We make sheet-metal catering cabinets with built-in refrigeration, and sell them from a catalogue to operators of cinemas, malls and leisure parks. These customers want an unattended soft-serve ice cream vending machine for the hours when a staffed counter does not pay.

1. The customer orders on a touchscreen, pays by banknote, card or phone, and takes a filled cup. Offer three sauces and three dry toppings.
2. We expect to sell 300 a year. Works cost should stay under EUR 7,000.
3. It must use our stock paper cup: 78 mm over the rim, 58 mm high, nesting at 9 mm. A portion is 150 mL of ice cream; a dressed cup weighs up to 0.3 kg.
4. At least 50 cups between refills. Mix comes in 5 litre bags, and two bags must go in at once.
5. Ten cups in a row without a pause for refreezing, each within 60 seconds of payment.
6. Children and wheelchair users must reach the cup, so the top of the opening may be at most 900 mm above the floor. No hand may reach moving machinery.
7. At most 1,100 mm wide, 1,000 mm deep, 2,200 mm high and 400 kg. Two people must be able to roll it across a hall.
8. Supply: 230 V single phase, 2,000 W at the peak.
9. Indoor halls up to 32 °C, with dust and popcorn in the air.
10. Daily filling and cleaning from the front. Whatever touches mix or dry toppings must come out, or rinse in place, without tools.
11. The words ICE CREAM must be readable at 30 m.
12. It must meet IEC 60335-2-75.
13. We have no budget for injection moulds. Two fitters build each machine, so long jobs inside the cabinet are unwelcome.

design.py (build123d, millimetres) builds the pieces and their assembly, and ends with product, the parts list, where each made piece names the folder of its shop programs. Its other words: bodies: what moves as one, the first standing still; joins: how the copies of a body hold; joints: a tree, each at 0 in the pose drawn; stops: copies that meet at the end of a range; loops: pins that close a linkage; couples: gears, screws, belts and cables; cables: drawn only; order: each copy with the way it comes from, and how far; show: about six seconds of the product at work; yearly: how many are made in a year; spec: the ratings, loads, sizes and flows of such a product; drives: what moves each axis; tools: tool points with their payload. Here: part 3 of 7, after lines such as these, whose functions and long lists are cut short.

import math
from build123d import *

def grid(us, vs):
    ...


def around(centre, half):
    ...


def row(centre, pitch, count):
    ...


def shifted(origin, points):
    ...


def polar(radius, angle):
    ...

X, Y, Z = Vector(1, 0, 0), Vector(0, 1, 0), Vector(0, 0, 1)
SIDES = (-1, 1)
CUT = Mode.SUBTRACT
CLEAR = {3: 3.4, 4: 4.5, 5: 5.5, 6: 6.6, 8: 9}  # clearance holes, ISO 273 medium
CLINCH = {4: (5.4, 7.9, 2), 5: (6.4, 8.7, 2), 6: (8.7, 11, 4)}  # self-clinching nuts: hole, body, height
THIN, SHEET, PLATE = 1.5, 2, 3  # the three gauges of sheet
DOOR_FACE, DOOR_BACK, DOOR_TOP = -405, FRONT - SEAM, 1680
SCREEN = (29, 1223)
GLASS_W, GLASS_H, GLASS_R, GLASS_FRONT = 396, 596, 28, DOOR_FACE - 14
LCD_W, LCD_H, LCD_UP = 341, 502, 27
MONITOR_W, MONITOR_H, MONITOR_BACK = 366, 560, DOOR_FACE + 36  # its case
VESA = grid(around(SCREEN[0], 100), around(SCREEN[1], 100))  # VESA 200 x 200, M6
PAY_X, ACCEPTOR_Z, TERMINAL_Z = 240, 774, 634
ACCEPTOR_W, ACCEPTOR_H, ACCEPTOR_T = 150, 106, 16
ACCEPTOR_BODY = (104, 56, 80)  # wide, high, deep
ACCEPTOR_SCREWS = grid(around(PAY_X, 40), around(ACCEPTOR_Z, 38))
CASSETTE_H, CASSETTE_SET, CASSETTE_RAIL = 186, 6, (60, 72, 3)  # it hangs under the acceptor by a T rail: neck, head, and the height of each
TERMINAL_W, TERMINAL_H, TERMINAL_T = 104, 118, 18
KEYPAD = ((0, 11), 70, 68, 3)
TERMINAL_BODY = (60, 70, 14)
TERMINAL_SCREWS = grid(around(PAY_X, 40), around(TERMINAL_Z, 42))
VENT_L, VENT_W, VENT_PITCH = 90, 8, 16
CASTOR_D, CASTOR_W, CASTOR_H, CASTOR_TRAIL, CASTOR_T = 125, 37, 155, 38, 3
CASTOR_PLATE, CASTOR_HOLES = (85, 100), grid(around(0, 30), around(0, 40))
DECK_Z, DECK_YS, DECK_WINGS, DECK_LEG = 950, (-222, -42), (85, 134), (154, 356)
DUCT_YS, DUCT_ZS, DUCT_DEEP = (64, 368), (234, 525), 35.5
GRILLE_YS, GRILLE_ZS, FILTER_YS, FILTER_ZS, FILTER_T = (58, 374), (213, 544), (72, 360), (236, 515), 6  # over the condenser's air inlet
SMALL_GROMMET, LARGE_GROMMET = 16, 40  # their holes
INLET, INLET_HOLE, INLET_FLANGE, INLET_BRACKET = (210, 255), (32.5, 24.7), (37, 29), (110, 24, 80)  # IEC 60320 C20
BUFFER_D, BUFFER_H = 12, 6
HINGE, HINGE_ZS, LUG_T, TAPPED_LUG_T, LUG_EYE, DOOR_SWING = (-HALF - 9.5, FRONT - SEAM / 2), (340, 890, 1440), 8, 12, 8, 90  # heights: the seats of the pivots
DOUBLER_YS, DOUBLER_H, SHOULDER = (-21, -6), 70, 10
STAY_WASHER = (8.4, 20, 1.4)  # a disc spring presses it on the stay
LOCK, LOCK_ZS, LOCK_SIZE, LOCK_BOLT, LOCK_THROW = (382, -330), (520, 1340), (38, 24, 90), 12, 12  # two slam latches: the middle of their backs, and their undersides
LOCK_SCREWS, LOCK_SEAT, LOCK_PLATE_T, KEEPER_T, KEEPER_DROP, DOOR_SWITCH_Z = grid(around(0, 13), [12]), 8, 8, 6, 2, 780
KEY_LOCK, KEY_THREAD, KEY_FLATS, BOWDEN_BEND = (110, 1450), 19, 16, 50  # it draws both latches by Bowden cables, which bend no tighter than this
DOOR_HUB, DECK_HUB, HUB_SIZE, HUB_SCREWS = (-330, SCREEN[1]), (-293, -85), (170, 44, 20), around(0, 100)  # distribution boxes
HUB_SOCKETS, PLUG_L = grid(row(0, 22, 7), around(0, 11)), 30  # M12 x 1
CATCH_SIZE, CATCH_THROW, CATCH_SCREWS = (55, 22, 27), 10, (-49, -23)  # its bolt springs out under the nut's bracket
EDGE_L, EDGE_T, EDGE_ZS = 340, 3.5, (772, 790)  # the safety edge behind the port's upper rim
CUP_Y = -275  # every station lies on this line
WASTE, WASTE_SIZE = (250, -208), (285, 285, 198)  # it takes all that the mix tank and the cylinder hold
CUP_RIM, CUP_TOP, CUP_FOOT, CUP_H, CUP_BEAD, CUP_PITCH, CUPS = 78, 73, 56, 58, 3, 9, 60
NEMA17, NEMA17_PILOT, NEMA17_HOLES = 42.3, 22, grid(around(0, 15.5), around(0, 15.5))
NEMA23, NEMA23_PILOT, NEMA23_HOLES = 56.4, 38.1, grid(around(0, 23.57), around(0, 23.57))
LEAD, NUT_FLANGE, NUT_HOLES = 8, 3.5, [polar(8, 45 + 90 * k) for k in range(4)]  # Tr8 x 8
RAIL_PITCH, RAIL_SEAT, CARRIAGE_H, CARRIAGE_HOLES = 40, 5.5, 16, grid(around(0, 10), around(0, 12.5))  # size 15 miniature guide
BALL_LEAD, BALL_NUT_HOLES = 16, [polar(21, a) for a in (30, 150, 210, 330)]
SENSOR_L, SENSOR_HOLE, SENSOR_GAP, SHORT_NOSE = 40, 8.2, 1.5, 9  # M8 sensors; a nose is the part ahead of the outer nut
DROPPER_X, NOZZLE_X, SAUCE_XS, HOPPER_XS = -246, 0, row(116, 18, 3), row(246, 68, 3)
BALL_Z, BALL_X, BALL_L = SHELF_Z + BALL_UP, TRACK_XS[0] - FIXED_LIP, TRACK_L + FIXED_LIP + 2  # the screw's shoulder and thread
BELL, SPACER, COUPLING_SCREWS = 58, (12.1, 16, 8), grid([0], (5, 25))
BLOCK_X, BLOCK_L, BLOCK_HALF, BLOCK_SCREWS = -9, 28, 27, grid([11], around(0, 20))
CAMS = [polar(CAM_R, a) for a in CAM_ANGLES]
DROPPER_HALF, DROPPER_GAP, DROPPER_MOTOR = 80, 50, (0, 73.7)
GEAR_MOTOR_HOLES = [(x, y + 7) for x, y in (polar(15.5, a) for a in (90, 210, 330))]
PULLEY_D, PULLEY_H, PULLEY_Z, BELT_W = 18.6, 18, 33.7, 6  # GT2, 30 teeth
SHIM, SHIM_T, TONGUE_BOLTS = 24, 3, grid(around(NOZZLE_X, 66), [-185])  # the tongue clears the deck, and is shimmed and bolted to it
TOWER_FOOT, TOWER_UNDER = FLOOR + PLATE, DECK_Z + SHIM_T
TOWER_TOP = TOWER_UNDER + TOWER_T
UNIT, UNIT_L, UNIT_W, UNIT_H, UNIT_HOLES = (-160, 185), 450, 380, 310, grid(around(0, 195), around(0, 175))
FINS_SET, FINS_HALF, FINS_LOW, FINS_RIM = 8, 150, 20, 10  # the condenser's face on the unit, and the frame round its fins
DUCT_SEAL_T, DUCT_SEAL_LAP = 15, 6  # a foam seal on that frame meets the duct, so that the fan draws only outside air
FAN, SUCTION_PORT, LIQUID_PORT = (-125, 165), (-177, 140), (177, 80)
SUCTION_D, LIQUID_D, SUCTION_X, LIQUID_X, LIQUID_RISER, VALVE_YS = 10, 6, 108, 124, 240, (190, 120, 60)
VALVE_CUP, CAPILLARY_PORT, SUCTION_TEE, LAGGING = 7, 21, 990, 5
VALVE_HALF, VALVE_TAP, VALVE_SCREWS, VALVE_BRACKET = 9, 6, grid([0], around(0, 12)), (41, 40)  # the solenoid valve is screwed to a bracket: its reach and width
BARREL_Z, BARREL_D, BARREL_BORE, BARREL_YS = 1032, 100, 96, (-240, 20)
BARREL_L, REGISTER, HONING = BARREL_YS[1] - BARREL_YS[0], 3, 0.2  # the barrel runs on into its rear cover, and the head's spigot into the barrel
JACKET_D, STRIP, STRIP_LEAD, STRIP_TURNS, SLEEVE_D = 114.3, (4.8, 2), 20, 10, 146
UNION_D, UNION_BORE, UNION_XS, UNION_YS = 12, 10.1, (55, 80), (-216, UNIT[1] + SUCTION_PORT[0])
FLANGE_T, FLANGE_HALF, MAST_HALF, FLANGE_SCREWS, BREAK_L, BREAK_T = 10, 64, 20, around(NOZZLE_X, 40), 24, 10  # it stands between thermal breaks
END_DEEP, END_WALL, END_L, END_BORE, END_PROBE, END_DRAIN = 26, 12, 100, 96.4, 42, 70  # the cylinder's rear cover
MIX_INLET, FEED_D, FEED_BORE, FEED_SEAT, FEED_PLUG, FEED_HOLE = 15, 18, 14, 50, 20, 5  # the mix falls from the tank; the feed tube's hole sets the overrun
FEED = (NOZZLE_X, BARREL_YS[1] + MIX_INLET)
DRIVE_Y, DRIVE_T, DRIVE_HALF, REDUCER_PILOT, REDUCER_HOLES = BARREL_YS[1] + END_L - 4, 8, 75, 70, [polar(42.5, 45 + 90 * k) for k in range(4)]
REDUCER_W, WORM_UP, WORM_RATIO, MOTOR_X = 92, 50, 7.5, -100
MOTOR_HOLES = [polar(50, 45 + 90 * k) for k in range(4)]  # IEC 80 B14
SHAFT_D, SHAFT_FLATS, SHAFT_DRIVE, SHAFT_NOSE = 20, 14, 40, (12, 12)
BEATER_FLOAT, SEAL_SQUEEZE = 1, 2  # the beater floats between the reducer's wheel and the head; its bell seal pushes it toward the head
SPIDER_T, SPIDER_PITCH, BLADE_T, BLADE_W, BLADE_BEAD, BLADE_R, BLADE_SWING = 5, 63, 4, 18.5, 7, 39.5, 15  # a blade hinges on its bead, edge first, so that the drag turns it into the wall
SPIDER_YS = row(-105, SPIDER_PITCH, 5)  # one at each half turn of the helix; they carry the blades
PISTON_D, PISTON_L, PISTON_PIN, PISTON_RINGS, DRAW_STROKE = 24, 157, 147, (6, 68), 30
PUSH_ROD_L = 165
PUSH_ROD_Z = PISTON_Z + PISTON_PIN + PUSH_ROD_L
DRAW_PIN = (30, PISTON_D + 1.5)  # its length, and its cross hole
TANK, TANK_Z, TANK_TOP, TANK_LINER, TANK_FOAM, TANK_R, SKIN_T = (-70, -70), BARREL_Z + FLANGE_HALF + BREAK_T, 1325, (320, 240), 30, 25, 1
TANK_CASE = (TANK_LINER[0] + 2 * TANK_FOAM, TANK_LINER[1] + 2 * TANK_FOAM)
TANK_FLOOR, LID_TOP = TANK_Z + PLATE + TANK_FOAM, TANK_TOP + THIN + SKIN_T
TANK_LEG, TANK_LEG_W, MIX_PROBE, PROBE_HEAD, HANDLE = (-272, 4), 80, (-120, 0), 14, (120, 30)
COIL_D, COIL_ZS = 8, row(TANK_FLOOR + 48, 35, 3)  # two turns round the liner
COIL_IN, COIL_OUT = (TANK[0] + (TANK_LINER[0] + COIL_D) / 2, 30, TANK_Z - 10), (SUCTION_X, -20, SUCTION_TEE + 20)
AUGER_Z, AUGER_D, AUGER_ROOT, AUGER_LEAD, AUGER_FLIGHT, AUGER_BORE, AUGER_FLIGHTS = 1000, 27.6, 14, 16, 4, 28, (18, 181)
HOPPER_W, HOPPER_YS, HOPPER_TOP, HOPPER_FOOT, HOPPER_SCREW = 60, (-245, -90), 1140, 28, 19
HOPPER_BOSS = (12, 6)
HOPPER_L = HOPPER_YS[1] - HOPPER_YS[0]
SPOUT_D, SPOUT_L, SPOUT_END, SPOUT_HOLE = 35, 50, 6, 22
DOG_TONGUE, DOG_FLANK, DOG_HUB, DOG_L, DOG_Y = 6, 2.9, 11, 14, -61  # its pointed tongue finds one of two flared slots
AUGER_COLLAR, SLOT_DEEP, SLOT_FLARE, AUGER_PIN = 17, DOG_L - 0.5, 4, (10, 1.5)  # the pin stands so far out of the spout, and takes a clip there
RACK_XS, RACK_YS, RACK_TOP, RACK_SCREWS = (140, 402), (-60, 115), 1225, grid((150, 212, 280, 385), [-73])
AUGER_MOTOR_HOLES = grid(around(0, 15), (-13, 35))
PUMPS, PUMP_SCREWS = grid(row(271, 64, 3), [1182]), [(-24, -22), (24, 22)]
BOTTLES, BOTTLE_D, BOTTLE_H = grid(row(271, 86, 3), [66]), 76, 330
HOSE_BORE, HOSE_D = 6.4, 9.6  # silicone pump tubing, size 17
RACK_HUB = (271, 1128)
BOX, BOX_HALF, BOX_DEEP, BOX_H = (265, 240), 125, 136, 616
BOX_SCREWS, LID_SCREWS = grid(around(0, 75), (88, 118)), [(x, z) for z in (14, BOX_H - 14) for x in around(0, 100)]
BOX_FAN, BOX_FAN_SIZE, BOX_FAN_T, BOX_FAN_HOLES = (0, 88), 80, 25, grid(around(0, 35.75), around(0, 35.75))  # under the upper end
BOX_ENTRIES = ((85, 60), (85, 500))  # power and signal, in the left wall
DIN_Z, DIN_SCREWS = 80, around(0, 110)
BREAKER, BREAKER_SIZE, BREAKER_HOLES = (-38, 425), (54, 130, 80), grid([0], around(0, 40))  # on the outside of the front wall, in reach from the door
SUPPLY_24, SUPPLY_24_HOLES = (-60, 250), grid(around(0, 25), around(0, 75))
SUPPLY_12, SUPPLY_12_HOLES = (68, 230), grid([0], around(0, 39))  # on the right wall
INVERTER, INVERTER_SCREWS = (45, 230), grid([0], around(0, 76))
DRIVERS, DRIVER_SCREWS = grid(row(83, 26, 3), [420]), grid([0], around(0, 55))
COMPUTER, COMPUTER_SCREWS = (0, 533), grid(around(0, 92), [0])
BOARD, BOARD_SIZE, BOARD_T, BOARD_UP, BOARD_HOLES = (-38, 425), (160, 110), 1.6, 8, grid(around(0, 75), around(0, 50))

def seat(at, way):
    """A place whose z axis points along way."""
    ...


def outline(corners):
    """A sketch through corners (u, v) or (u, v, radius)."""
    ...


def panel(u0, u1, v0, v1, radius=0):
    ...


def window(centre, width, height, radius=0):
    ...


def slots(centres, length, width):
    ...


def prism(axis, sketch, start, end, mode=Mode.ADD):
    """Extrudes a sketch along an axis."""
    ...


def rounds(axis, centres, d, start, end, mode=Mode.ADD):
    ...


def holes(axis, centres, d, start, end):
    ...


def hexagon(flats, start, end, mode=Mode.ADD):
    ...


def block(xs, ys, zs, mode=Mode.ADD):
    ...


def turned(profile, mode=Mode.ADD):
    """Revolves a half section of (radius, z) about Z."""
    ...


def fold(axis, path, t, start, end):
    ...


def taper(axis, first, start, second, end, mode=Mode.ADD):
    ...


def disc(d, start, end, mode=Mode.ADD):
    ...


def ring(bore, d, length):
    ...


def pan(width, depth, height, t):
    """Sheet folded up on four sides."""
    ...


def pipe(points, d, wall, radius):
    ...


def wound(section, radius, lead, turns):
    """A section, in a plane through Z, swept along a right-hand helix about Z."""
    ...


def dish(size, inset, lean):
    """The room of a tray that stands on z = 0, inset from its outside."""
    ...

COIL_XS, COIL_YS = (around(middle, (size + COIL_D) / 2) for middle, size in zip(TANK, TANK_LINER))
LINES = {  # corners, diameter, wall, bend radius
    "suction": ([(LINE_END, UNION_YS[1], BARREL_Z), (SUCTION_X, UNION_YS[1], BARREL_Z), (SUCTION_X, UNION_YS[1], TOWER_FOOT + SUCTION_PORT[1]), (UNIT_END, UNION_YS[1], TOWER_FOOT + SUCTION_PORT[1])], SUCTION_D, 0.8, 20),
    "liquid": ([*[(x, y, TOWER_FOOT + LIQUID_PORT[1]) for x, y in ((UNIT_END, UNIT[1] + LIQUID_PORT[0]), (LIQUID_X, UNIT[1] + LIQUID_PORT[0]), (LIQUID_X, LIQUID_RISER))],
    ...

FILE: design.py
# ======================================================================== Toppings and sauces


def make_hopper_trough():
    r, top = AUGER_BORE / 2 + 0.5, HOPPER_TOP - AUGER_Z
    flare = math.atan2(HOPPER_W / 2 - r - SKIN_T - 0.5, top)
    apex, mouth = -(r + SKIN_T) / math.sin(flare), top - 0.1
    with BuildPart() as trough:
        fold("Y", [(-(mouth - apex) * math.tan(flare), mouth), (0, apex, r), ((mouth - apex) * math.tan(flare), mouth)], SKIN_T, *around(0, HOPPER_L / 2 - SHEET))
    return trough.part


def make_hopper_end():
    low = DECK_Z - AUGER_Z
    with BuildPart() as end:
        fold("X", [(0, HOPPER_TOP - AUGER_Z), (0, low), (HOPPER_FOOT, low)], SHEET, *around(0, HOPPER_W / 2))
        holes("Y", [(0, 0)], AUGER_BORE, 0, SHEET)
        holes("Z", [(0, HOPPER_SCREW)], CLEAR[4], low, low + SHEET)
    return end.part


def make_hopper_boss():
    return ring(4, *HOPPER_BOSS)


def make_hopper_lid():
    with BuildPart() as lid:
        pan(HOPPER_W + 4 * SKIN_T, HOPPER_L + 4 * SKIN_T, 12, SKIN_T)
    return lid.part


def make_spout():
    r, floor = SPOUT_D / 2 - 0.5, SPOUT_L - SPOUT_END
    with BuildPart() as spout:
        turned([(AUGER_BORE / 2, 0), (r, 0), (r, SPOUT_L - 1), (r - 1, SPOUT_L), (5, SPOUT_L), (5, floor), (AUGER_BORE / 2, floor)])
        holes("Y", [(0, HOPPER_YS[0] - CUP_Y)], SPOUT_HOLE, -r, 0)
    return spout.part


def make_auger():
    (start, end), nose, root, r = AUGER_FLIGHTS, HOPPER_L + SPOUT_L, AUGER_ROOT / 2, AUGER_D / 2
    tip, back, slot = nose + AUGER_PIN[0], -AUGER_COLLAR, DOG_TONGUE / 2
    groove = wound(panel(0, r, 0, AUGER_LEAD - AUGER_FLIGHT), root, AUGER_LEAD, 1)
    half = [(slot + SLOT_FLARE, back), (slot, back + SLOT_FLARE), (slot, back + SLOT_DEEP)]
    with BuildPart() as auger:
        turned([(0, back), (17, back), (17, 0), (r, 0), (r, 4), (root, 4), (root, start), (r, start), (r, end), (root, end), (root, nose - SPOUT_END - 1),
                (4.9, nose - SPOUT_END - 1), (4.9, nose - 1), (3.9, nose), (3, nose), (3, tip - 0.5), (2.5, tip), (0, tip)])
        for turn in range(-1, math.ceil((end - start) / AUGER_LEAD)):
            with BuildPart(mode=CUT):
                add(Pos(0, 0, start + turn * AUGER_LEAD) * groove)
                disc(2 * AUGER_D, start, end, Mode.INTERSECT)
        for axis in "XY":
            prism(axis, outline(half + [(-u, z) for u, z in half[::-1]]), -18, 18, CUT)
        holes("X", [(0, nose + AUGER_PIN[1])], 2, -3, 3)
    return auger.part


def make_auger_dog():
    tip, flank = DOG_HUB + DOG_L, DOG_FLANK
    with BuildPart() as dog:
        turned([(4, 0), (10, 0), (10, tip - 1), (9, tip), (4, tip)])
        for side in SIDES:
            prism("Y", outline([(side * x, z) for x, z in ((11, DOG_HUB), (11, tip), (0.3, tip), (flank, tip + 0.3 - flank), (flank, DOG_HUB))]), -10, 10, CUT)
        holes("Y", [(0, 6)], 4, 0, 10)
    return dog.part


def make_rack():
    face, wall = RACK_YS[0], (RACK_YS[0], RACK_YS[0] + PLATE)
    with BuildPart() as rack:
        fold("X", [(face - 24, DECK_Z), (face + PLATE, DECK_Z), (face + PLATE, RACK_TOP - PLATE), (RACK_YS[1], RACK_TOP - PLATE)], PLATE, *RACK_XS)
        holes("Z", RACK_SCREWS, CLEAR[5], DECK_Z, DECK_Z + PLATE)
        holes("Y", grid(HOPPER_XS, [AUGER_Z]), 14, *wall)
        holes("Y", [hole for x in HOPPER_XS for hole in shifted((x, AUGER_Z), AUGER_MOTOR_HOLES)], CLEAR[4], *wall)
        holes("Y", PUMPS, 38, *wall)
        holes("Y", [hole for pump in PUMPS for hole in shifted(pump, PUMP_SCREWS)] + shifted(RACK_HUB, grid(HUB_SCREWS, [0])), 3, *wall)
        holes("Z", BOTTLES, BOTTLE_D + 1, RACK_TOP - PLATE, RACK_TOP)
    return rack.part


# ======================================================================== Electrical box

BOX_NUTS = grid(DIN_SCREWS, [DIN_Z]) + shifted(INVERTER, INVERTER_SCREWS) + shifted(COMPUTER, COMPUTER_SCREWS) + [hole for driver in DRIVERS for hole in shifted(driver, DRIVER_SCREWS)]


def make_box_shell():
    w = BOX_HALF
    with BuildPart() as shell:
        fold("Z", [(-w, BOX_DEEP), (-w, 0), (w, 0), (w, BOX_DEEP)], SHEET, PLATE, BOX_H - PLATE)
        holes("Y", BOX_NUTS, CLINCH[4][0], 0, SHEET)
        holes("Y", shifted(SUPPLY_24, SUPPLY_24_HOLES) + shifted(BREAKER, BREAKER_HOLES), CLEAR[4], 0, SHEET)
        holes("Y", shifted(BOARD, BOARD_HOLES), 4.2, 0, SHEET)  # clinch standoffs
        holes("X", shifted(SUPPLY_12, SUPPLY_12_HOLES), CLEAR[3], w - SHEET, w)
        holes("X", BOX_ENTRIES, LARGE_GROMMET, -w, SHEET - w)
    return shell.part


def make_box_end():
    flange = BOX_HALF - SHEET - 5
    with BuildPart() as end:
        block(around(0, BOX_HALF), (0, BOX_DEEP - 3 * PLATE), (0, PLATE))
        fold("X", [(BOX_DEEP - 30, 0), (BOX_DEEP, 0), (BOX_DEEP, 24)], PLATE, -flange, flange)
        holes("Z", BOX_SCREWS, CLEAR[5], 0, PLATE)
        holes("Z", shifted(BOX_FAN, BOX_FAN_HOLES), 3, 0, PLATE)
        prism("Z", slots(shifted(BOX_FAN, grid([0], row(0, 8, 8))), 60, 5), 0, PLATE, CUT)  # the fan's outlet
        holes("Y", [hole for hole in LID_SCREWS if hole[1] < BOX_H / 2], CLINCH[4][0], BOX_DEEP - PLATE, BOX_DEEP)
    return end.part


def make_box_lid():
    with BuildPart() as lid:
        prism("Y", panel(*around(0, BOX_HALF), 1, BOX_H, 3), 0, THIN)
        prism("Y", slots(grid(row(0, 104, 2), row(130, 10, 12)), VENT_L, 4), 0, THIN, CUT)
        holes("Y", LID_SCREWS, CLEAR[4], 0, THIN)
    return lid.part


def make_motion_board():
    with BuildPart() as board:
        prism("Z", window((0, 0), *BOARD_SIZE), 0, BOARD_T)
        holes("Z", BOARD_HOLES, 3.2, 0, BOARD_T)
    return board.part


# ======================================================================== Standard parts


def shank(d, length):
    tip = min(0.12 * d, 0.6)
    return [(0, -length), (d / 2 - tip, -length), (d / 2, tip - length)]


def socket_screw(d, length):  # ISO 4762
    head, key = {3: (5.5, 2.5), 4: (7, 3), 5: (8.5, 4), 6: (10, 5), 8: (13, 6)}[d]
    with BuildPart() as screw:
        turned([*shank(d, length), (d / 2, 0), (head / 2, 0), (head / 2, 0.9 * d), (head / 2 - 0.1 * d, d), (0, d)])
        hexagon(key, 0.45 * d, d, CUT)
    return screw.part


def button_screw(d, length):  # ISO 7380
    head, key, high = {3: (5.7, 2, 1.65), 4: (7.6, 2.5, 2.2), 5: (9.5, 3, 2.75), 6: (10.5, 4, 3.3)}[d]
    with BuildPart() as screw:
        turned([*shank(d, length), (d / 2, 0), (head / 2, 0), (head / 2, 0.15 * high), (0.45 * head, 0.4 * high), (0.2 * head + 0.3, high), (0, high)])
        hexagon(key, 0.4 * high, high, CUT)
    return screw.part


def sunk_screw(d, length):  # ISO 10642
    with BuildPart() as screw:
        turned([*shank(d, length), (d / 2, -0.62 * d), (1.12 * d, 0), (0, 0)])
        hexagon({4: 2.5, 6: 4}[d], -0.44 * d, 0, CUT)
    return screw.part


def hex_bolt(d, length):  # ISO 4017
    flats, high = {6: (10, 4), 8: (13, 5.3)}[d]
    with BuildPart() as bolt:
        turned([*shank(d, length), (d / 2, 0), (0, 0)])
        hexagon(flats, 0, high)
    return bolt.part


def flange_bolt():  # DIN 6921, M6 x 12
    with BuildPart() as bolt:
        turned([*shank(6, 12), (3, 0), (7.1, 0), (7.1, 1.1), (5, 2), (0, 2)])
        hexagon(10, 0, 6.6)
    return bolt.part


def security_screw():  # M5 x 8, with a pin in its socket
    with BuildPart() as screw:
        add(button_screw(5, 8))
        disc(1.2, 0, 2.5)
    return screw.part


def disc_spring():  # DIN 2093 C 16, drawn as pressed
    high = SHOULDER - LUG_T - STAY_WASHER[2]
    with BuildPart() as spring:
        turned([(8, 0), (8, 0.4), (4.1, high), (4.1, high - 0.4)])
    return spring.part


def shim():  # its slot opens toward -x
    with BuildPart() as part:
        prism("Z", window((0, 0), SHIM, SHIM, 2), 0, SHIM_T)
        prism("Z", slots([(-SHIM / 2, 0)], SHIM + 7, 7), 0, SHIM_T, CUT)
    return part.part


def set_screw(d, length):  # ISO 4026
    with BuildPart() as screw:
        turned([*shank(d, length), (d / 2, 0), (0, 0)])
        hexagon(d / 2, -0.39 * min(length, 6), 0, CUT)
    return screw.part


def rod(d, start, end):
    with BuildPart() as part:
        turned([(0, start), (d / 2 - 0.5, start), (d / 2, start + 0.5), (d / 2, end - 0.5), (d / 2 - 0.5, end), (0, end)])
    return part.part


def nut(d, flats, high, flange=0):
    with BuildPart() as part:
        hexagon(flats, 0, high)
        if flange:
            disc(flange, 0, high / 5)
        disc(d, 0, high, CUT)
    return part.part


def clinch_nut(d):
    hole, body, high = CLINCH[d]
    with BuildPart() as part:
        turned([(d / 2, -0.9), (hole / 2, -0.9), (hole / 2, 0), (body / 2, 0), (body / 2, high), (d / 2, high)])
    return part.part


def insert(d, length):
    with BuildPart() as part:
        turned([(d / 2, 0), (d / 2 + 0.5, 0), (d / 2 + 0.5, -length), (d / 2, -length)])
    return part.part

def standoff():  # M3, 5.5 across flats
    with BuildPart() as post:
        Cylinder(0.59 * 5.5, DROPPER_GAP, align=(Align.CENTER, Align.CENTER, Align.MIN))
        chamfer(post.edges().filter_by(GeomType.CIRCLE), 0.08 * 5.5)
        with BuildSketch():
            RegularPolygon(5.5 / 2, 6, major_radius=False, rotation=30)
        extrude(amount=DROPPER_GAP, mode=Mode.INTERSECT)
        disc(3, 0, 8, CUT)
        disc(3, DROPPER_GAP - 8, DROPPER_GAP, CUT)
    return post.part


def weld_stud(length):  # ISO 13918 PT, M5
    with BuildPart() as stud:
        turned([(0, 0), (3.25, 0), (3.25, 1), (2.5, 1), (2.5, length - 0.5), (2, length), (0, length)])
    return stud.part


def thumb_screw():  # DIN 464, M4 x 10
    with BuildPart() as screw:
        turned([*shank(4, 10), (2, 0), (4, 0), (4, 6), (8, 6), (8, 9.5), (0, 9.5)])
    return screw.part


BEARINGS = {"608": (8, 12.5, 22, 7), "6000": (10, 15.1, 26, 8), "6001": (12, 17.1, 28, 8)}  # bore, inner ring, outside, width


def inner_ring(name):
    bore, inner, outside, width = BEARINGS[name]
    return ring(bore, inner, width)


def outer_ring(name):
    bore, inner, outside, width = BEARINGS[name]
    return ring(inner + 0.6, outside, width)


def bush(bore, d, length, flange, t):
    with BuildPart() as part:
        turned([(bore / 2 + 0.02, t - length), (d / 2 - 0.3, t - length), (d / 2, t - length + 0.6), (d / 2, 0), (flange / 2, 0), (flange / 2, t), (bore / 2 + 0.02, t)])
    return part.part


def o_ring(bore, cord):
    with BuildPart() as part:
        Torus((bore + cord) / 2, cord / 2)
    return part.part


def bell_seal():  # it rides on the beater's shaft, and its rim is pressed on the rear cover
    rim = BARREL_YS[1] + END_DEEP - SPIDER_YS[-1] - SPIDER_T + SEAL_SQUEEZE
    with BuildPart() as seal:
        turned([(9.7, 0), (15, 0), (15, 8), (22, rim - 5), (22, rim), (18, rim), (18, rim - 4), (12, 10), (9.7, 10)])
    return seal.part


def buffer(high=BUFFER_H):
    with BuildPart() as foot:
        turned([(0, 0), (0, -high), (0.42 * BUFFER_D, -high), (BUFFER_D / 2, 0)])
    return foot.part


def grommet(hole, t):
    r, bore, lip = hole / 2, hole / 2 - 2.5, 0.575 * hole
    with BuildPart() as part:
        turned([(bore, 2), (r + 3, 2, 0.8), (r + 3, 0), (r, 0), (r, -t), (lip, -t), (lip, -t - 2, 0.8), (bore, -t - 2)])
    return part.part


def shoulder_screw():  # ISO 7379, 8 x 10, M6
    with BuildPart() as screw:
        turned([*shank(6, 11), (3, -2.6), (2.3, -2.6), (2.3, 0), (3.7, 0), (3.99, 0.3), (3.99, 8), (3.75, 8), (3.75, 10), (6.5, 10), (6.5, 15), (6, 15.5), (0, 15.5)])
        hexagon(4, 12.2, 15.5, CUT)
    return screw.part


def clevis_pin():  # ISO 2341 B
    length, hole = DRAW_PIN
    with BuildPart() as pin:
        turned([(0, -length), (2.2, -length), (3, 2 - length), (3, 0), (5, 0), (5, 1), (4, 2), (0, 2)])
        holes("X", [(0, -hole)], 2, -3, 3)
    return pin.part


def r_clip():  # DIN 11024, 1.6 on a 6 pin
    with BuildPart() as clip:
        with BuildLine() as wire:
            FilletPolyline((18, 0), (-17, 0), (-17, 7.5), (-9.5, 7.5), (-5, 2.1), (0, 4.2), (3, 2.7), (7, 5), radius=2)
        with BuildSketch(Plane.YZ.offset(18)):
            Circle(0.8)
        sweep(path=wire.line)
    return clip.part


def circlip():  # DIN 471, 10 x 1
    with BuildPart() as clip:
        rounds("Z", [(0, 0.4)], 12.5, 0, 1)
        prism("Z", panel(-4.2, 4.2, -8, -3, 1), 0, 1)
        disc(9.6, 0, 1, CUT)
        block((-1.2, 1.2), (-9, 0), (0, 1), CUT)
        holes("Z", grid(around(0, 2.7), [-6.2]), 1.5, 0, 1)
    return clip.part


def star_knob():  # DIN 6336, 40 with an M8 bush
    with BuildPart() as knob:
        with BuildSketch(Plane.XY.offset(13)) as star:
            Circle(20)
            with PolarLocations(22.4, 7):
                Circle(6, mode=CUT)
            fillet(star.vertices(), 2.4)
        extrude(amount=13)
        disc(14, 0, 13)
        disc(8, 0, 14, CUT)
    return knob.part


# ======================================================================== Bought units


def castor_plate():
    with BuildPart() as plate:
        prism("Z", window((0, 0), *CASTOR_PLATE, 7.5), -CASTOR_T, 0)
        holes("Z", CASTOR_HOLES, CLEAR[8], -CASTOR_T, 0)
        turned([(0, -3), (23, -3), (29.5, -8.4), (6, -8.4), (6, -17.2), (9, -17.2), (6, -20), (0, -20)])  # upper race and king pin
    return plate.part


AXLE = (CASTOR_TRAIL, CASTOR_D / 2 - CASTOR_H)


def castor_fork():
    crown, half = -14, CASTOR_W / 2 + 3.5 + CASTOR_T
    with BuildPart() as fork:
        fold("X", [(half, AXLE[1] - 14), (half, crown, 4.5), (-half, crown, 4.5), (-half, AXLE[1] - 14)], CASTOR_T, -32, 52)
        prism("Y", outline([(-32, crown), (-32, crown - 11, 6), (AXLE[0] - 8, AXLE[1] - 14, 12), (AXLE[0] + 14, AXLE[1] - 14, 10), (32, crown)]), -half, half, Mode.INTERSECT)
        turned([(0, crown), (32, crown), (29.5, -8.5), (0, -8.5)])  # lower race
        disc(12.2, crown - CASTOR_T, 0, CUT)
        rounds("Y", [AXLE], 10, -half - 8, half + 8)
        for side in SIDES:
            prism("Y", outline(shifted(AXLE, [polar(9.2, 60 * k) for k in range(6)])), *sorted((side * half, side * (half + 6.5))))
        prism("Y", outline(shifted(AXLE, [(-28, 12), (-28, 6), (-8, -10), (8, -10), (28, 6), (28, 12)])), -half - 8.5, -half - 6.5)  # the brake's pedal
    return fork.part


def castor_wheel():
    half = [(5.1, 21.8), (11, 21.8), (11, 7), (41, 7), (41, 17.4), (47.5, 17.4), (47.5, CASTOR_W / 2), (CASTOR_D / 2, CASTOR_W / 2, 9)]
    with BuildPart() as wheel:
        turned(half + [(c[0], -c[1], *c[2:]) for c in half[::-1]])
    return wheel.part


def touch_monitor():
    with BuildPart() as monitor:
        prism("Y", window((0, 0), GLASS_W, GLASS_H, GLASS_R), GLASS_FRONT, DOOR_FACE)
        prism("Y", window((0, 0), MONITOR_W, MONITOR_H, 6), DOOR_FACE, MONITOR_BACK)
        prism("Y", window((0, LCD_UP), LCD_W + 2.4, LCD_H + 2.4, 4.2), GLASS_FRONT, GLASS_FRONT + 2, CUT)
        holes("Y", shifted((-SCREEN[0], -SCREEN[1]), VESA), 6, MONITOR_BACK - 10, MONITOR_BACK)
    return monitor.part


def monitor_display():
    with BuildPart() as display:
        prism("Y", window((0, LCD_UP), LCD_W, LCD_H, 3), GLASS_FRONT, GLASS_FRONT + 2)
    return display.part


def cassette_rail(play):
    """The T, seen along y, that stands on the cassette's top."""
    (neck, head, high), low = CASSETTE_RAIL, -ACCEPTOR_BODY[1] / 2
    half = [(neck / 2 + play, low - 1), (neck / 2 + play, low + high), (head / 2 + play, low + high), (head / 2 + play, low + 2 * high + play)]
    return outline(half + [(-x, z) for x, z in half[::-1]])


def note_acceptor():
    with BuildPart() as acceptor:
        prism("Y", window((0, 0), ACCEPTOR_W, ACCEPTOR_H, 26), -ACCEPTOR_T, 0)
        fillet(acceptor.faces().sort_by(Axis.Y)[0].edges(), 7)
        taper("Y", window((0, 0), 122, 72, 16), -ACCEPTOR_T, window((0, 0), 102, 52, 8), -3, CUT)
        prism("Y", window((0, 0), *ACCEPTOR_BODY[:2], 3), 0, ACCEPTOR_BODY[2])
        block((-43, 43), (-3, 20), (3, 6), CUT)
        prism("Y", cassette_rail(0.2), CASSETTE_SET, ACCEPTOR_BODY[2], CUT)
        holes("Y", shifted((-PAY_X, -ACCEPTOR_Z), ACCEPTOR_SCREWS), 4, -7, 0)
    return acceptor.part


def cash_cassette():  # its lock also latches it on the rail
    (width, high, deep), top = ACCEPTOR_BODY, -ACCEPTOR_BODY[1] / 2 - 0.2
    with BuildPart() as cassette:
        prism("Y", panel(*around(0, width / 2), top - CASSETTE_H, top, 3), CASSETTE_SET, CASSETTE_SET + deep)
        prism("Y", cassette_rail(0), CASSETTE_SET, deep)
        rounds("Y", [(0, top - 30)], 23, CASSETTE_SET + deep, CASSETTE_SET + deep + 2)
        prism("Y", window((0, top - 30), 2.4, 9), deep, CASSETTE_SET + deep + 2, CUT)  # keyway
    return cassette.part


def note_lip():
    with BuildPart() as lip:
        prism("Y", window((0, -11), 66, 19, 2), -11, -3)
    return lip.part


def card_terminal():
    half = TERMINAL_H / 2
    with BuildPart() as terminal:
        prism("X", outline([(0, -half), (0, half), (-TERMINAL_T + 4, half, 4), (-TERMINAL_T + 4, 22 - half), (-TERMINAL_T, 16 - half, 4), (-TERMINAL_T, -half, 4)]), *around(0, TERMINAL_W / 2))
        prism("Y", window((0, 0), TERMINAL_W, TERMINAL_H, 6), -TERMINAL_T, 0, Mode.INTERSECT)
        prism("Y", window(*KEYPAD), -TERMINAL_T, 7 - TERMINAL_T, CUT)
        prism("Y", window(KEYPAD[0], KEYPAD[1] + 3, KEYPAD[2] + 3, KEYPAD[3]), 6 - TERMINAL_T, 7 - TERMINAL_T, CUT)
        for xs, zs in ((around(41, 0.6), (-23, half)), ((41, TERMINAL_W / 2), around(20, 0.6))):  # seams of the cover beside the keys
            block(xs, (-TERMINAL_T, 4.8 - TERMINAL_T), zs, CUT)
        block((-29, 29), (-TERMINAL_T, -3), (7 - half, 9 - half), CUT)  # card slot
        prism("Y", window((0, 0), *TERMINAL_BODY[:2], 3), 0, TERMINAL_BODY[2])
        holes("Y", shifted((-PAY_X, -TERMINAL_Z), TERMINAL_SCREWS), 4, -7, 0)
    return terminal.part


def terminal_keypad():
    face = 5 - TERMINAL_T
    with BuildPart() as keypad:
        prism("Y", window(*KEYPAD), face, face + 2)
        prism("Y", window(KEYPAD[0], KEYPAD[1] + 3, KEYPAD[2] + 3, KEYPAD[3]), face + 1, face + 2)  # its rim lies behind the case's face
        prism("Y", window((0, 28), 52, 24, 1), face, face + 0.6, CUT)  # display
        prism("Y", slots(grid(row(0, 17, 4), row(-4, 10, 3)), 12, 6), face - 1, face)
    return keypad.part


def led_strip(length):
    with BuildPart() as strip:
        block(around(0, length / 2), (-3, 3), (0, 2))
    return strip.part


def post_unit(deep):
    """A case on a lock plate: its back lies on y = 0, its underside on z = 0."""
    width, high = LOCK_SIZE[::2]
    prism("Y", panel(*around(0, width / 2), 0, high, 2), -deep, 0)
    holes("Y", LOCK_SCREWS, CLEAR[5], -deep, 0)
    holes("Y", LOCK_SCREWS, 9.5, -deep, -LOCK_SEAT)


def lock_case():
    middle = (0, -LOCK_SIZE[1] / 2)
    with BuildPart() as case:
        post_unit(LOCK_SIZE[1])
        prism("Z", window(middle, LOCK_BOLT + 0.2, LOCK_BOLT + 0.2), 0, 20, CUT)
        prism("Z", window(middle, LOCK_BOLT + 0.2, LOCK_BOLT + 4.2), 20, 24 + LOCK_THROW, CUT)
    return case.part


def lock_bolt():  # the keeper meets its bevel, and pushes it in against its spring
    front, rear = around(-LOCK_SIZE[1] / 2, LOCK_BOLT / 2)
    with BuildPart() as bolt:
        prism("X", outline([(front, -1), (rear - 1, -LOCK_THROW), (rear, -LOCK_THROW), (rear, 20), (rear + 2, 20), (rear + 2, 24), (front - 2, 24), (front - 2, 20), (front, 20)]), *around(0, LOCK_BOLT / 2))
    return bolt.part


def door_switch():  # it senses the door's stile
    with BuildPart() as switch:
        post_unit(LOCK[1] - DOOR_BACK)
    return switch.part


def key_lock():
    with BuildPart() as lock:
        disc(KEY_THREAD, -20, 0)
        disc(14, -50, -20)  # the drum that winds the cables
        block(around(0, KEY_FLATS / 2), around(0, KEY_THREAD), (-50, 0), Mode.INTERSECT)
        turned([(0, 0), (11.5, 0), (11.5, 1.5), (10.5, 2.5), (0, 2.5)])
        block((-1.2, 1.2), (-4.5, 4.5), (-15, 2.5), CUT)  # keyway
    return lock.part


def stop_button():
    with BuildPart() as button:
        turned([(0, -47), (10, -47), (10, -13), (11, -13), (11, 0), (14.75, 0), (14.75, 11), (9, 11), (9, 20), (15, 20), (15, 39, 6), (0, 39)])
    return button.part


def catch_case():
    length, width, high = CATCH_SIZE
    with BuildPart() as case:
        prism("Z", panel(-length, 0, *around(0, width / 2), 2), -high, 0)
        prism("X", window((0, -high / 2), 10.2, 10.2), -4, 0, CUT)
        prism("X", window((0, -high / 2), 14.2, 14.2), -8 - CATCH_THROW, -4, CUT)
        holes("Z", grid(CATCH_SCREWS, [0]), CLEAR[3], -high, 0)
    return case.part


def catch_bolt():  # the rising hatch meets its bevel
    middle = -CATCH_SIZE[2] / 2
    with BuildPart() as bolt:
        prism("Z", outline([(-4, -5), (CATCH_THROW, -5), (CATCH_THROW, -4), (1, 5), (-4, 5)]), *around(middle, 5))
        prism("X", window((0, middle), 14, 14), -8, -4)
    return bolt.part


def safety_edge():
    with BuildPart() as strip:
        prism("X", outline([(0, EDGE_ZS[0]), (EDGE_T, EDGE_ZS[0], 2), (EDGE_T, EDGE_ZS[1]), (0, EDGE_ZS[1])]), *around(0, EDGE_L / 2))
    return strip.part


def filter_mat():
    with BuildPart() as mat:
        prism("X", panel(FILTER_YS[0] + 1, FILTER_YS[1] - 1, FILTER_ZS[0] + 1, FILTER_ZS[1] - 1, 5), 0, FILTER_T)
    return mat.part


def duct_seal():
    face, (front, rear), low = UNIT[0] - UNIT_L / 2 + FINS_SET, around(UNIT[1], FINS_HALF), TOWER_FOOT + FINS_LOW
    with BuildPart() as seal:
        prism("X", panel(front, DUCT_YS[1] + DUCT_SEAL_LAP, low, DUCT_ZS[1] + DUCT_SEAL_LAP), face - DUCT_SEAL_T, face)
        prism("X", panel(DUCT_YS[0] + DUCT_SEAL_LAP, rear - FINS_RIM, low + FINS_RIM, TOWER_FOOT + UNIT_H - FINS_RIM), face - DUCT_SEAL_T, face, CUT)
    return seal.part


def barrel_sensor(nose):
    with BuildPart() as sensor:
        add(rod(8, -nose, SENSOR_L - nose))
        hexagon(13, 0, 4)
    return sensor.part


def probe(d, length):
    with BuildPart() as sensor:
        add(rod(d, -length, 1))
        hexagon(d + 4, 0, PROBE_HEAD)
    return sensor.part


def mix_probe():
    """Its boss is welded flush into the tank's floor, at z = 0; the tip senses the mix, and its warmth."""
    with BuildPart() as sensor:
        turned([(0, -40), (6, -40), (6, 0), (3, 0), (3, 20, 2.5), (0, 20)])
    return sensor.part


def stepper(side, length, pilot, shaft):
    """The case, its face on z = 0."""
    c = side / 2
    prism("Z", outline([p for a, b in ((1, 1), (-1, 1), (-1, -1), (1, -1)) for p in [(a * c, b * (c - 4)), (a * (c - 4), b * c)][::a * b]]), -length, 0)
    disc(pilot, 0, 1.6)
    disc(shaft + 0.2, -8, 1.6, CUT)


def nema17_case():
    with BuildPart() as case:
        stepper(NEMA17, 48, NEMA17_PILOT, 8)
        holes("Z", NEMA17_HOLES, 3, -4.5, 0)
    return case.part


def nema23_case():
    with BuildPart() as case:
        stepper(NEMA23, 56, NEMA23_PILOT, 8)
        holes("Z", NEMA23_HOLES, 5.1, -5, 0)
        for x, y in NEMA23_HOLES:  # room for the screws' heads
            prism("Z", window((x * 1.2, y * 1.2), 19, 19, 4.8), -56, -5, CUT)
    return case.part


def lead_nut():
    with BuildPart() as part:
        disc(10.2, -1.5, 13.5)
        disc(22, 0, NUT_FLANGE)
        disc(8.1, -1.5, 13.5, CUT)
        holes("Z", NUT_HOLES, 3.5, 0, NUT_FLANGE)
    return part.part


def rail_section(play):
    w, waist = 7.5 + play, 6.3 + play
    half = [(w, 0), (w, 4.5), (waist, 5.8), (waist, 6.8), (w, 8), (w, 10 + play)]
    return outline(half + [(-y, z) for y, z in half[::-1]])


def guide_rail(length, screws):
    with BuildPart() as rail:
        prism("X", rail_section(0), *around(0, length / 2))
        holes("Z", grid(screws, [0]), 3.5, 0, 10)
        holes("Z", grid(screws, [0]), 6, RAIL_SEAT, 10)
    return rail.part


def guide_carriage():
    with BuildPart() as carriage:
        block((-13.4, 13.4), (-16, 16), (4, CARRIAGE_H))
        block((-21, 21), (-15.5, 15.5), (4, CARRIAGE_H - 0.6))  # end caps and wipers
        prism("X", rail_section(0.1), -21, 21, CUT)
        holes("Z", CARRIAGE_HOLES, 3, CARRIAGE_H - 5, CARRIAGE_H)
    return carriage.part


def ball_screw():
    with BuildPart() as screw:
        turned([(0, -51), (4.5, -51), (5, -50.5), (5, -36), (6, -36), (6, 0), (8, 0), (8, BALL_L), (5.005, BALL_L), (5.005, BALL_L + 8), (4.8, BALL_L + 8), (4.8, BALL_L + 9.1),
                (5, BALL_L + 9.1), (5, BALL_L + 10.5), (4.5, BALL_L + 11), (0, BALL_L + 11)])  # k5 and a circlip at the floating end
        block((-5, 5), (4.5, 5), (-51, -38), CUT)  # flat for the coupling
    return screw.part


def ball_nut():
    with BuildPart() as part:
        disc(53, 0, 10)
        block((-27, 27), (-19, 19), (0, 10), Mode.INTERSECT)
        disc(31.98, -BLOCK_L, 0)
        disc(16.2, -BLOCK_L, 10, CUT)
        holes("Z", BALL_NUT_HOLES, CLEAR[4], 0, 10)
    return part.part


def coupling():
    with BuildPart() as part:
        turned([(4, 0), (12.5, 0), (12.5, 11), (11.5, 11), (11.5, 19), (12.5, 19), (12.5, 30), (5, 30), (5, 15), (4, 15)])
        holes("Y", COUPLING_SCREWS, 4, 0, 12.5)
    return part.part


def gear_motor_case():
    with BuildPart() as case:
        rounds("Z", [(0, 7)], 37, 0, 26.5)
        rounds("Z", [(0, 7)], 34.5, 26.5, 57.3)
        disc(12, -6, 0)
        disc(6.1, -6, 4, CUT)
        holes("Z", GEAR_MOTOR_HOLES, 3, 0, 4)
    return case.part


def flat_shaft(d, start, end, flat):
    """A motor's shaft, its flat toward +y."""
    with BuildPart() as shaft:
        add(rod(d, start, end))
        block((-d, d), (d / 2 - flat[0], d), flat[1:], CUT)
    return shaft.part


def pulley(bore):
    r = PULLEY_D / 2
    with BuildPart() as part:
        turned([(bore / 2, 0), (11, 0), (11, 1), (r, 1), (r, 8), (11, 8), (11, 9), (8, 9), (8, PULLEY_H), (6.5, PULLEY_H), (6.5, PULLEY_H - 2.5), (bore / 2, PULLEY_H - 2.5)])
        with BuildSketch(Plane.XY.offset(1)):
            with PolarLocations(r, 30):
                Rectangle(1.5, 1.15)
        extrude(amount=7, mode=CUT)
        holes("Y", [(0, 12)], 4, 0, 8)
    return part.part


def dropper_belt():
    with BuildPart() as belt:
        with BuildSketch() as path:
            Polygon(CAMS[0], DROPPER_MOTOR, *CAMS[1:], align=None)
            inside = offset(amount=PULLEY_D / 2)
            offset(amount=0.65)
            add(inside, mode=CUT)
        extrude(path.sketch, amount=BELT_W)
    return belt.part


def cup_profile():
    """Its outside; the underside of the rim lies on z = 0."""
    return [(0, CUP_BEAD - CUP_H), (CUP_FOOT / 2, CUP_BEAD - CUP_H), (CUP_TOP / 2, 0), (CUP_RIM / 2, 0), (CUP_RIM / 2, CUP_BEAD)]


def cups(count):
    rims = [(r, z + k * CUP_PITCH) for k in range(1, count) for r, z in ((CUP_TOP / 2 - 1, CUP_BEAD - CUP_PITCH), *cup_profile()[2:])]
    top = (count - 1) * CUP_PITCH + CUP_BEAD
    with BuildPart() as stack:
        turned([*cup_profile(), *rims, (CUP_TOP / 2 - 0.3, top), (CUP_FOOT / 2 - 0.6, top + 4 - CUP_H), (0, top + 4 - CUP_H)])
    return stack.part


def waste_bin():  # Gastronorm 1/9
    with BuildPart() as part:
        add(dish((164, 96, 100), 0, 8))
        prism("Z", window((0, 0), 176, 108, 10), 99, 100)
        add(dish((164, 96, 100), 1, 8), mode=CUT)
    return part.part


def waste_tank():
    with BuildPart() as part:
        add(dish(WASTE_SIZE, 0, 8))
        add(dish(WASTE_SIZE, SHEET, 8), mode=CUT)
    return part.part


def condensing_unit():
    """Air enters the condenser at -x and leaves over the compressor."""
    start, end, side, pot = -UNIT_L / 2, UNIT_L / 2, UNIT_W / 2, 35
    with BuildPart() as unit:
        fold("X", [(-side, 0), (32 - side, 0), (32 - side, 18), (side - 32, 18), (side - 32, 0), (side, 0)], 2, start, end)
        holes("Z", UNIT_HOLES, 8.5, 0, 2)
        block((start + FINS_SET, start + 88), around(0, FINS_HALF), (FINS_LOW, UNIT_H))  # condenser and shroud
        prism("X", slots(grid([0], row(FAN[1], 12, 23)), 2 * (FINS_HALF - FINS_RIM), 6), start + FINS_SET, start + FINS_SET + 4, CUT)
        rounds("X", [(0, FAN[1])], 265, start + 88, FAN[0] + 17)
        holes("X", [(0, FAN[1])], 262, start + 68, FAN[0] + 17)
        block((FAN[0] + 14, FAN[0] + 17), around(0, 132), around(FAN[1], 7))  # the fan's motor on its bracket
        with Locations(seat((FAN[0] + 14, 0, FAN[1]), X)):
            for d in range(96, 250, 18):  # finger guard
                add(ring(d - 4, d, 2))
        rounds("X", [(0, FAN[1])], 76, FAN[0] + 14, FAN[0] + 59)
        rounds("X", [(0, FAN[1])], 6, FAN[0] - 13, FAN[0] + 14)
        with BuildPart() as compressor:
            with BuildSketch(Plane((pot, 0, 36))):
                Ellipse(87.5, 112.5)
            extrude(amount=210)
            fillet(compressor.edges().filter_by(Plane.XY), 30)
        rounds("Z", grid(around(pot, 50), around(0, 60)), 20, 20, 50)  # rubber feet
        block((pot + 70, pot + 113), (-31, 31), (138, 194))  # terminal box
        add(pipe([(pot, -100, SUCTION_PORT[1]), (pot, *SUCTION_PORT), (end, *SUCTION_PORT)], SUCTION_D, 0, 12))
        add(pipe([(start + 38, side - 45, LIQUID_PORT[1]), (start + 38, *LIQUID_PORT), (end, *LIQUID_PORT)], LIQUID_D, 0, 12))
        add(pipe([(pot, 100, 130), (pot, LIQUID_PORT[0], 130), (start + 38, LIQUID_PORT[0], 130), (start + 38, side - 45, 130)], LIQUID_D, 0, 12))
        rounds("X", [LIQUID_PORT], 20, -30, 60)  # drier
        for port, d in ((SUCTION_PORT, SUCTION_D), (LIQUID_PORT, LIQUID_D)):  # brazing sockets
            rounds("X", [port], d + 2, end - 2, end + 8)
            holes("X", [port], d + 0.1, end, end + 8)
    return unit.part


def condenser_fan():
    with BuildPart() as fan:
        with PolarLocations(0, 5):
            with Locations(Location((70, 0, 0), (25, 0, 0))):
                Box(108, 50, 1.5)
        disc(48, -11, 11)
        disc(6.2, -11, 11, CUT)
    return fan.part


def line_valve(length, coils, outlet, cup, branch=False, screws=()):
    """A brazed valve along y, with its coils or its diaphragm head. Its inlet is a cup or a stub."""
    with BuildPart() as valve:
        rounds("Y", [(0, 0)], 12, 0, length)
        holes("Y", [(0, 0)], outlet + 0.1, 0, VALVE_CUP)
        if cup:
            holes("Y", [(0, 0)], LIQUID_D + 0.1, length - VALVE_CUP, length)
        else:
            rounds("Y", [(0, 0)], LIQUID_D, length, length + VALVE_CUP)
        block(around(0, VALVE_HALF), (10, length - 10), (-VALVE_HALF, 12))
        rounds("Z", grid([0], row(length / 2, 27, coils)), 26, 12, 22 * coils + 4)
        if branch:  # for the capillary
            holes("X", [(length - CAPILLARY_PORT, 0)], 2.1, -VALVE_HALF, -3)
        if screws:
            holes("Z", shifted((0, length / 2), screws), 4, -VALVE_HALF, VALVE_TAP - VALVE_HALF)
    return valve.part


def pressure_regulator():
    """An angle valve: the coil's end comes into its top, and its stub goes along y into the suction line."""
    top, stub = COIL_OUT[2] + VALVE_CUP - SUCTION_TEE, UNION_YS[1] - COIL_OUT[1] - SUCTION_D / 2 + 1.5
    with BuildPart() as valve:
        turned([(0, -28), (8, -28), (8, -16), (11, -16), (11, 12), (6, 16), (6, top), (0, top)])
        rounds("Y", [(0, 0)], LIQUID_D - 0.1, 0, stub)
        disc(COIL_D + 0.1, top - VALVE_CUP, top, CUT)
    return valve.part


def capillary():
    (x, y, end), port, run = COIL_IN, VALVE_YS[0] - CAPILLARY_PORT, BARREL_Z + 30
    with BuildPart() as line:
        add(pipe([(LIQUID_X - 3, port, BARREL_Z), (x, port, BARREL_Z), (x, port, run), (x, y, run), (x, y, end)], 2, 0, 10))
        with Locations(seat((x - 7, 110, run - 17), X)):
            add(ring(28, 40, 14))
        rounds("Z", [(x, y)], COIL_D - 1.7, end - 4, end + 8)  # the sleeve that goes into the coil
    return line.part


def reducer_case():
    """It lies about its output, which runs along y from the mounting face."""
    worm = (REDUCER_W / 2, WORM_UP)
    with BuildPart() as case:
        prism("Y", panel(-60, 60, -60, 84, 10), 4, REDUCER_W - 4)
        rounds("Y", [(0, 0)], 100, 0, REDUCER_W)
        rounds("Y", [(0, 0)], REDUCER_PILOT, -3, 0)
        rounds("X", [worm], 66, MOTOR_X, -60)
        rounds("X", [worm], 120, MOTOR_X, MOTOR_X + 10)
        holes("X", [worm], 80, MOTOR_X, MOTOR_X + 3.5)
        holes("X", shifted(worm, MOTOR_HOLES), CLEAR[6], MOTOR_X, MOTOR_X + 10)
        holes("Y", REDUCER_HOLES, 8, 0, 14)
        holes("Y", [(0, 0)], 40.1, -3, REDUCER_W)
        holes("Y", [(0, 0)], 80, worm[0] - 12.1, worm[0] + 12.1)
        holes("X", [worm], 30.1, MOTOR_X, -50)
        holes("X", [worm], 22.1, -50, 50)
    return case.part


def reducer_wheel():
    with BuildPart() as wheel:
        rounds("Y", [(0, 0)], 40, 0, REDUCER_W)
        rounds("Y", [(0, 0)], 76, *around(REDUCER_W / 2, 12))
        with BuildPart(mode=CUT):  # the drive socket
            rounds("Y", [(0, 0)], SHAFT_D + 0.1, 0, SHAFT_DRIVE + 0.5)
            block(around(0, SHAFT_D), (0, SHAFT_DRIVE + 0.5), around(0, SHAFT_FLATS / 2 + 0.1), Mode.INTERSECT)
    return wheel.part


def reducer_worm():
    """Along z from the motor's flange."""
    with BuildPart() as worm:
        turned([(9.52, 4), (15, 4), (15, 49.9), (11, 49.9), (11, 149.9), (0, 149.9), (0, 42), (9.52, 42)])
        block((-3.02, 3.02), (0, 12.3), (4, 42), CUT)
    return worm.part


def beater_motor():  # IEC 80 B14
    with BuildPart() as motor:
        turned([(9.6, 3), (40, 3), (40, 0), (60, 0), (60, -41), (75, -41), (75, -60), (68, -60), (68, -175), (78, -175), (78, -237, 8), (0, -237), (0, -20), (9.6, -20)])
        with BuildSketch(Plane.XY.offset(-175)):  # cooling fins
            with PolarLocations(72, 36):
                Rectangle(12, 2.8)
        extrude(amount=115)
        with Locations((0, 0, -237)):
            for d in (40, 60, 80, 100, 120):  # the cowl's grille
                add(ring(d - 10, d, 3), mode=CUT)
        block((60, 124), (-49, 49), (-151, -53))  # terminal box
        holes("Z", MOTOR_HOLES, 6, -12, 0)
    return motor.part


def beater_motor_shaft():
    with BuildPart() as shaft:
        add(rod(19, -19.9, 40))
        block((-3, 3), (0, 12), (5, 35))
    return shaft.part


def barrel_sleeve():
    with BuildPart() as sleeve:
        add(ring(JACKET_D, SLEEVE_D, BARREL_L - FLANGE_T))
        block(around(0, SLEEVE_D), (-SLEEVE_D, 0), (0, BARREL_L), CUT)
        holes("X", [(0, y - BARREL_YS[0] - FLANGE_T) for y in UNION_YS], UNION_D, -SLEEVE_D, SLEEVE_D)
    return sleeve.part


def flange_lagging():
    front, rear, top = BARREL_YS[0], BARREL_YS[0] + FLANGE_T + 7, BARREL_Z + FLANGE_HALF
    with BuildPart() as foam:
        block(around(0, FLANGE_HALF + 10), (front, rear), (TOWER_TOP, TANK_Z))
        block(around(0, MAST_HALF + 6), (front - 6, rear - 1), (top + 2, PUSH_ROD_Z - 50))
        block(around(0, FLANGE_HALF), (front, front + FLANGE_T), (TOWER_TOP + BREAK_T, top), CUT)
        block(around(0, MAST_HALF), (front, front + FLANGE_T), (top, PUSH_ROD_Z), CUT)
        for x in FLANGE_SCREWS:
            block((x - 20, x + BREAK_L / 2) if x > 0 else (x - BREAK_L / 2, x + 20), (front, front + FLANGE_T), (top, TANK_Z), CUT)
            block(around(x, BREAK_L / 2), (front, front + FLANGE_T), (TOWER_TOP, top), CUT)
        holes("Y", [(0, BARREL_Z)], SLEEVE_D, front + FLANGE_T, rear)
    return foam.part


def end_lagging():
    wall = END_DEEP + END_WALL
    with BuildPart() as foam:
        turned([(JACKET_D / 2, 0), (SLEEVE_D / 2, 0), (SLEEVE_D / 2, wall + 10), (REDUCER_PILOT / 2, wall + 10), (REDUCER_PILOT / 2, wall), (JACKET_D / 2, wall)])
        holes("Y", [(0, MIX_INLET)], FEED_D, -SLEEVE_D, 0)
        holes("Z", [(END_PROBE, 0)], 12, wall, wall + 10)
    return foam.part


def line_lagging(name):
    """It begins and ends clear of the brazed joints."""
    (first, *middle, last), d, wall, radius = LINES[name]
    ends = [Vector(end) + (Vector(inner) - Vector(end)).normalized() * 9 for end, inner in ((first, middle[0]), (last, middle[-1]))]
    with BuildPart() as foam:
        add(pipe([ends[0], *middle, ends[1]], d + 2 * LAGGING, LAGGING, radius))
        if name == "suction":
            holes("Y", [(SUCTION_X, SUCTION_TEE)], LIQUID_D + 1, UNION_YS[1] - 2 * d, UNION_YS[1])
    return foam.part


def tank_foam():
    with BuildPart() as foam:
        prism("Z", window(TANK, TANK_CASE[0] - 2 * SKIN_T, TANK_CASE[1] - 2 * SKIN_T, SKIN_T), TANK_Z + PLATE, TANK_TOP)
        prism("Z", window(TANK, *TANK_LINER, TANK_R), TANK_FLOOR, TANK_TOP, CUT)
        prism("Z", panel(COIL_XS[0] - COIL_D / 2, COIL_OUT[0] + COIL_D / 2, *around(TANK[1], TANK_LINER[1] / 2 + COIL_D), TANK_R), TANK_FLOOR, COIL_ZS[2] + COIL_D / 2, CUT)  # it also fills between the coil's turns
        for at, d in ((FEED, FEED_D), (MIX_PROBE, 12), (COIL_OUT[:2], COIL_D)):
            holes("Z", [at], d, TANK_Z, TANK_FLOOR)
        block(around(COIL_IN[0], COIL_D / 2), (COIL_IN[1] - 12, COIL_IN[1] + COIL_D / 2), (TANK_Z, TANK_FLOOR), CUT)
    return foam.part


def hose_fitting(thread, length, flats, high, bore):
    stem = HOSE_BORE / 2
    with BuildPart() as fitting:
        disc(thread, -length, 0)
        hexagon(flats, 0, high)
        turned([(0, high), (stem, high), (stem, high + 8), (stem + 0.5, high + 8), (stem - 0.4, high + 12), (0, high + 12)])
        disc(bore, -length, high + 12, CUT)
    return fitting.part


def push_rod_case():
    """It hangs from its eye."""
    with BuildPart() as case:
        prism("X", panel(-8, 8, -20, 8, 6), *around(0, PISTON_D / 2 - PLATE))
        prism("Z", panel(-14, 46, -16, 16, 10), -38, -16)
        disc(22, -120, -38)
        rounds("Z", [(29, 0)], 30, -105, -38)  # motor
        holes("X", [(0, 0)], 6.1, -10, 10)
        disc(14.2, -120, -112, CUT)
        disc(18.2, -112, -106 + DRAW_STROKE, CUT)
    return case.part


def push_rod():
    eye = -PUSH_ROD_L
    with BuildPart() as part:
        disc(14, eye - 8, -112)
        disc(18, -112, -106)
        for side in SIDES:
            block(sorted((side * 3.85, side * 7)), (-7, 7), (eye - 8, eye + 12), CUT)
        holes("X", [(0, eye)], 6.1, -7, 7)
    return part.part


def auger_motor_case():
    with BuildPart() as case:
        prism("Z", panel(-20, 20, -18, 40, 3), -33, 0)
        disc(13, 0, 1)
        rounds("Y", [(0, -16.5)], 31.5, 40, 92)
        disc(8.1, -12, 1, CUT)
        holes("Z", AUGER_MOTOR_HOLES, 4, -6, 0)
    return case.part


def pump_case():
    with BuildPart() as case:
        prism("Z", window((0, 0), 58, 54, 5), 0, 3)
        disc(52, 3, 22)
        disc(37, -52, 0)  # gear motor
        rounds("Y", grid(around(0, 12), [12]), 7, 15, 33)  # hose barbs
        disc(40.2, 4, 19, CUT)
        holes("Z", PUMP_SCREWS, CLEAR[3], 0, 3)
    return case.part


def pump_rotor():
    with BuildPart() as rotor:
        disc(30, 4.1, 6)
        rounds("Z", [polar(14, 120 * k) for k in range(3)], 12, 4.1, 18.9)
    return rotor.part


def sauce_bottle():
    r, shoulder, hole = BOTTLE_D / 2, BOTTLE_H - 45, HOSE_D / 2 + 1
    with BuildPart() as bottle:
        turned([(0, 0), (r, 0, 5), (r, shoulder, 10), (22, BOTTLE_H - 22), (22, BOTTLE_H, 2), (hole, BOTTLE_H), (hole, BOTTLE_H - 2), (20, BOTTLE_H - 2), (20, BOTTLE_H - 23), (r - 1, shoulder - 1, 9), (r - 1, 1, 4), (0, 1)])
    return bottle.part


def boxed(size, screws=(), ears=None, taps=(), thread=4):
    """An electrical unit that stands on z = 0, held by screws through its base or into it."""
    with BuildPart() as unit:
        prism("Z", window((0, 0), *size[:2], 2), 0, size[2])
        if screws:
            prism("Z", window((0, 0), *ears, 2), 0, PLATE)
            holes("Z", screws, CLEAR[thread], 0, PLATE)
        if taps:
            holes("Z", taps, thread, 0, 5)
    return unit.part


def distribution_box():
    high = HUB_SIZE[2]
    with BuildPart() as hub:
        add(boxed(HUB_SIZE, grid(HUB_SCREWS, [0]), (2 * HUB_SCREWS[1] + 14, 20), thread=3))
        holes("Z", HUB_SOCKETS, 12, high - 9, high)
    return hub.part


def hub_plug():
    with BuildPart() as plug:
        turned([*shank(12, 8), (6, 0), (7.25, 0), (7.25, 11), (6, 11), (6, PLUG_L - 6), (5, PLUG_L), (0, PLUG_L)])
    return plug.part

def breaker():
    high = BREAKER_SIZE[2]
    with BuildPart() as unit:
        add(boxed(BREAKER_SIZE, taps=BREAKER_HOLES))
        prism("Z", window((0, 6), 30, 8, 1), high, high + 8)  # toggle
    return unit.part


def din_rail():  # EN 60715, 35 x 7.5
    with BuildPart() as rail:
        prism("X", outline([(y * s, z) for s in SIDES for y, z in [(13.5, 0), (13.5, 6.5), (17.5, 6.5), (17.5, 7.5), (12.5, 7.5), (12.5, 1)][::-s]]), -116, 116)
        holes("Z", grid(DIN_SCREWS, [0]), CLEAR[4], 0, 1)
    return rail.part


def din_module(width, high):
    half = [(42, 3), (42, 50), (22.5, 50), (22.5, high)]
    with BuildPart() as module:
        prism("X", outline(half + [(-y, z) for y, z in half[::-1]]), *around(0, width / 2))
        block(around(0, width), (-14, 14), (0, 7.5), CUT)
        block(around(0, width), (-17.5, 17.5), (6.5, 7.5), CUT)
    return module.part


def mains_inlet():
    width, high = (size - 0.2 for size in INLET_HOLE)
    with BuildPart() as inlet:
        prism("Z", window((0, 0), *INLET_FLANGE, 2), 0, 3)
        prism("Z", window((0, 0), width, high), -20, 0)
        for side in SIDES:  # catches
            prism("X", outline([(side * (high / 2 - 0.1), -THIN), (side * (high / 2 + 0.6), -THIN), (side * (high / 2 - 0.1), -7)]), -4, 4)
        prism("Z", window((0, 0), 29, 21, 3), -17, 3, CUT)
        for pin in ((-6.5, -4), (6.5, -4), (0, 4)):
            prism("Z", window(pin, 5, 2), -27, 0)
    return inlet.part


def inlet_boot():
    width, high = (size - 0.2 for size in INLET_HOLE)
    with BuildPart() as boot:
        prism("Z", window((0, 0), width + 3, high + 3, 1.5), -46, -8)
        prism("Z", window((0, 0), width - 0.08, high - 0.08), -44.5, -8, CUT)
        prism("Z", window((-2, 0), 14, 9, 4.5), -46, -44, CUT)
    return boot.part
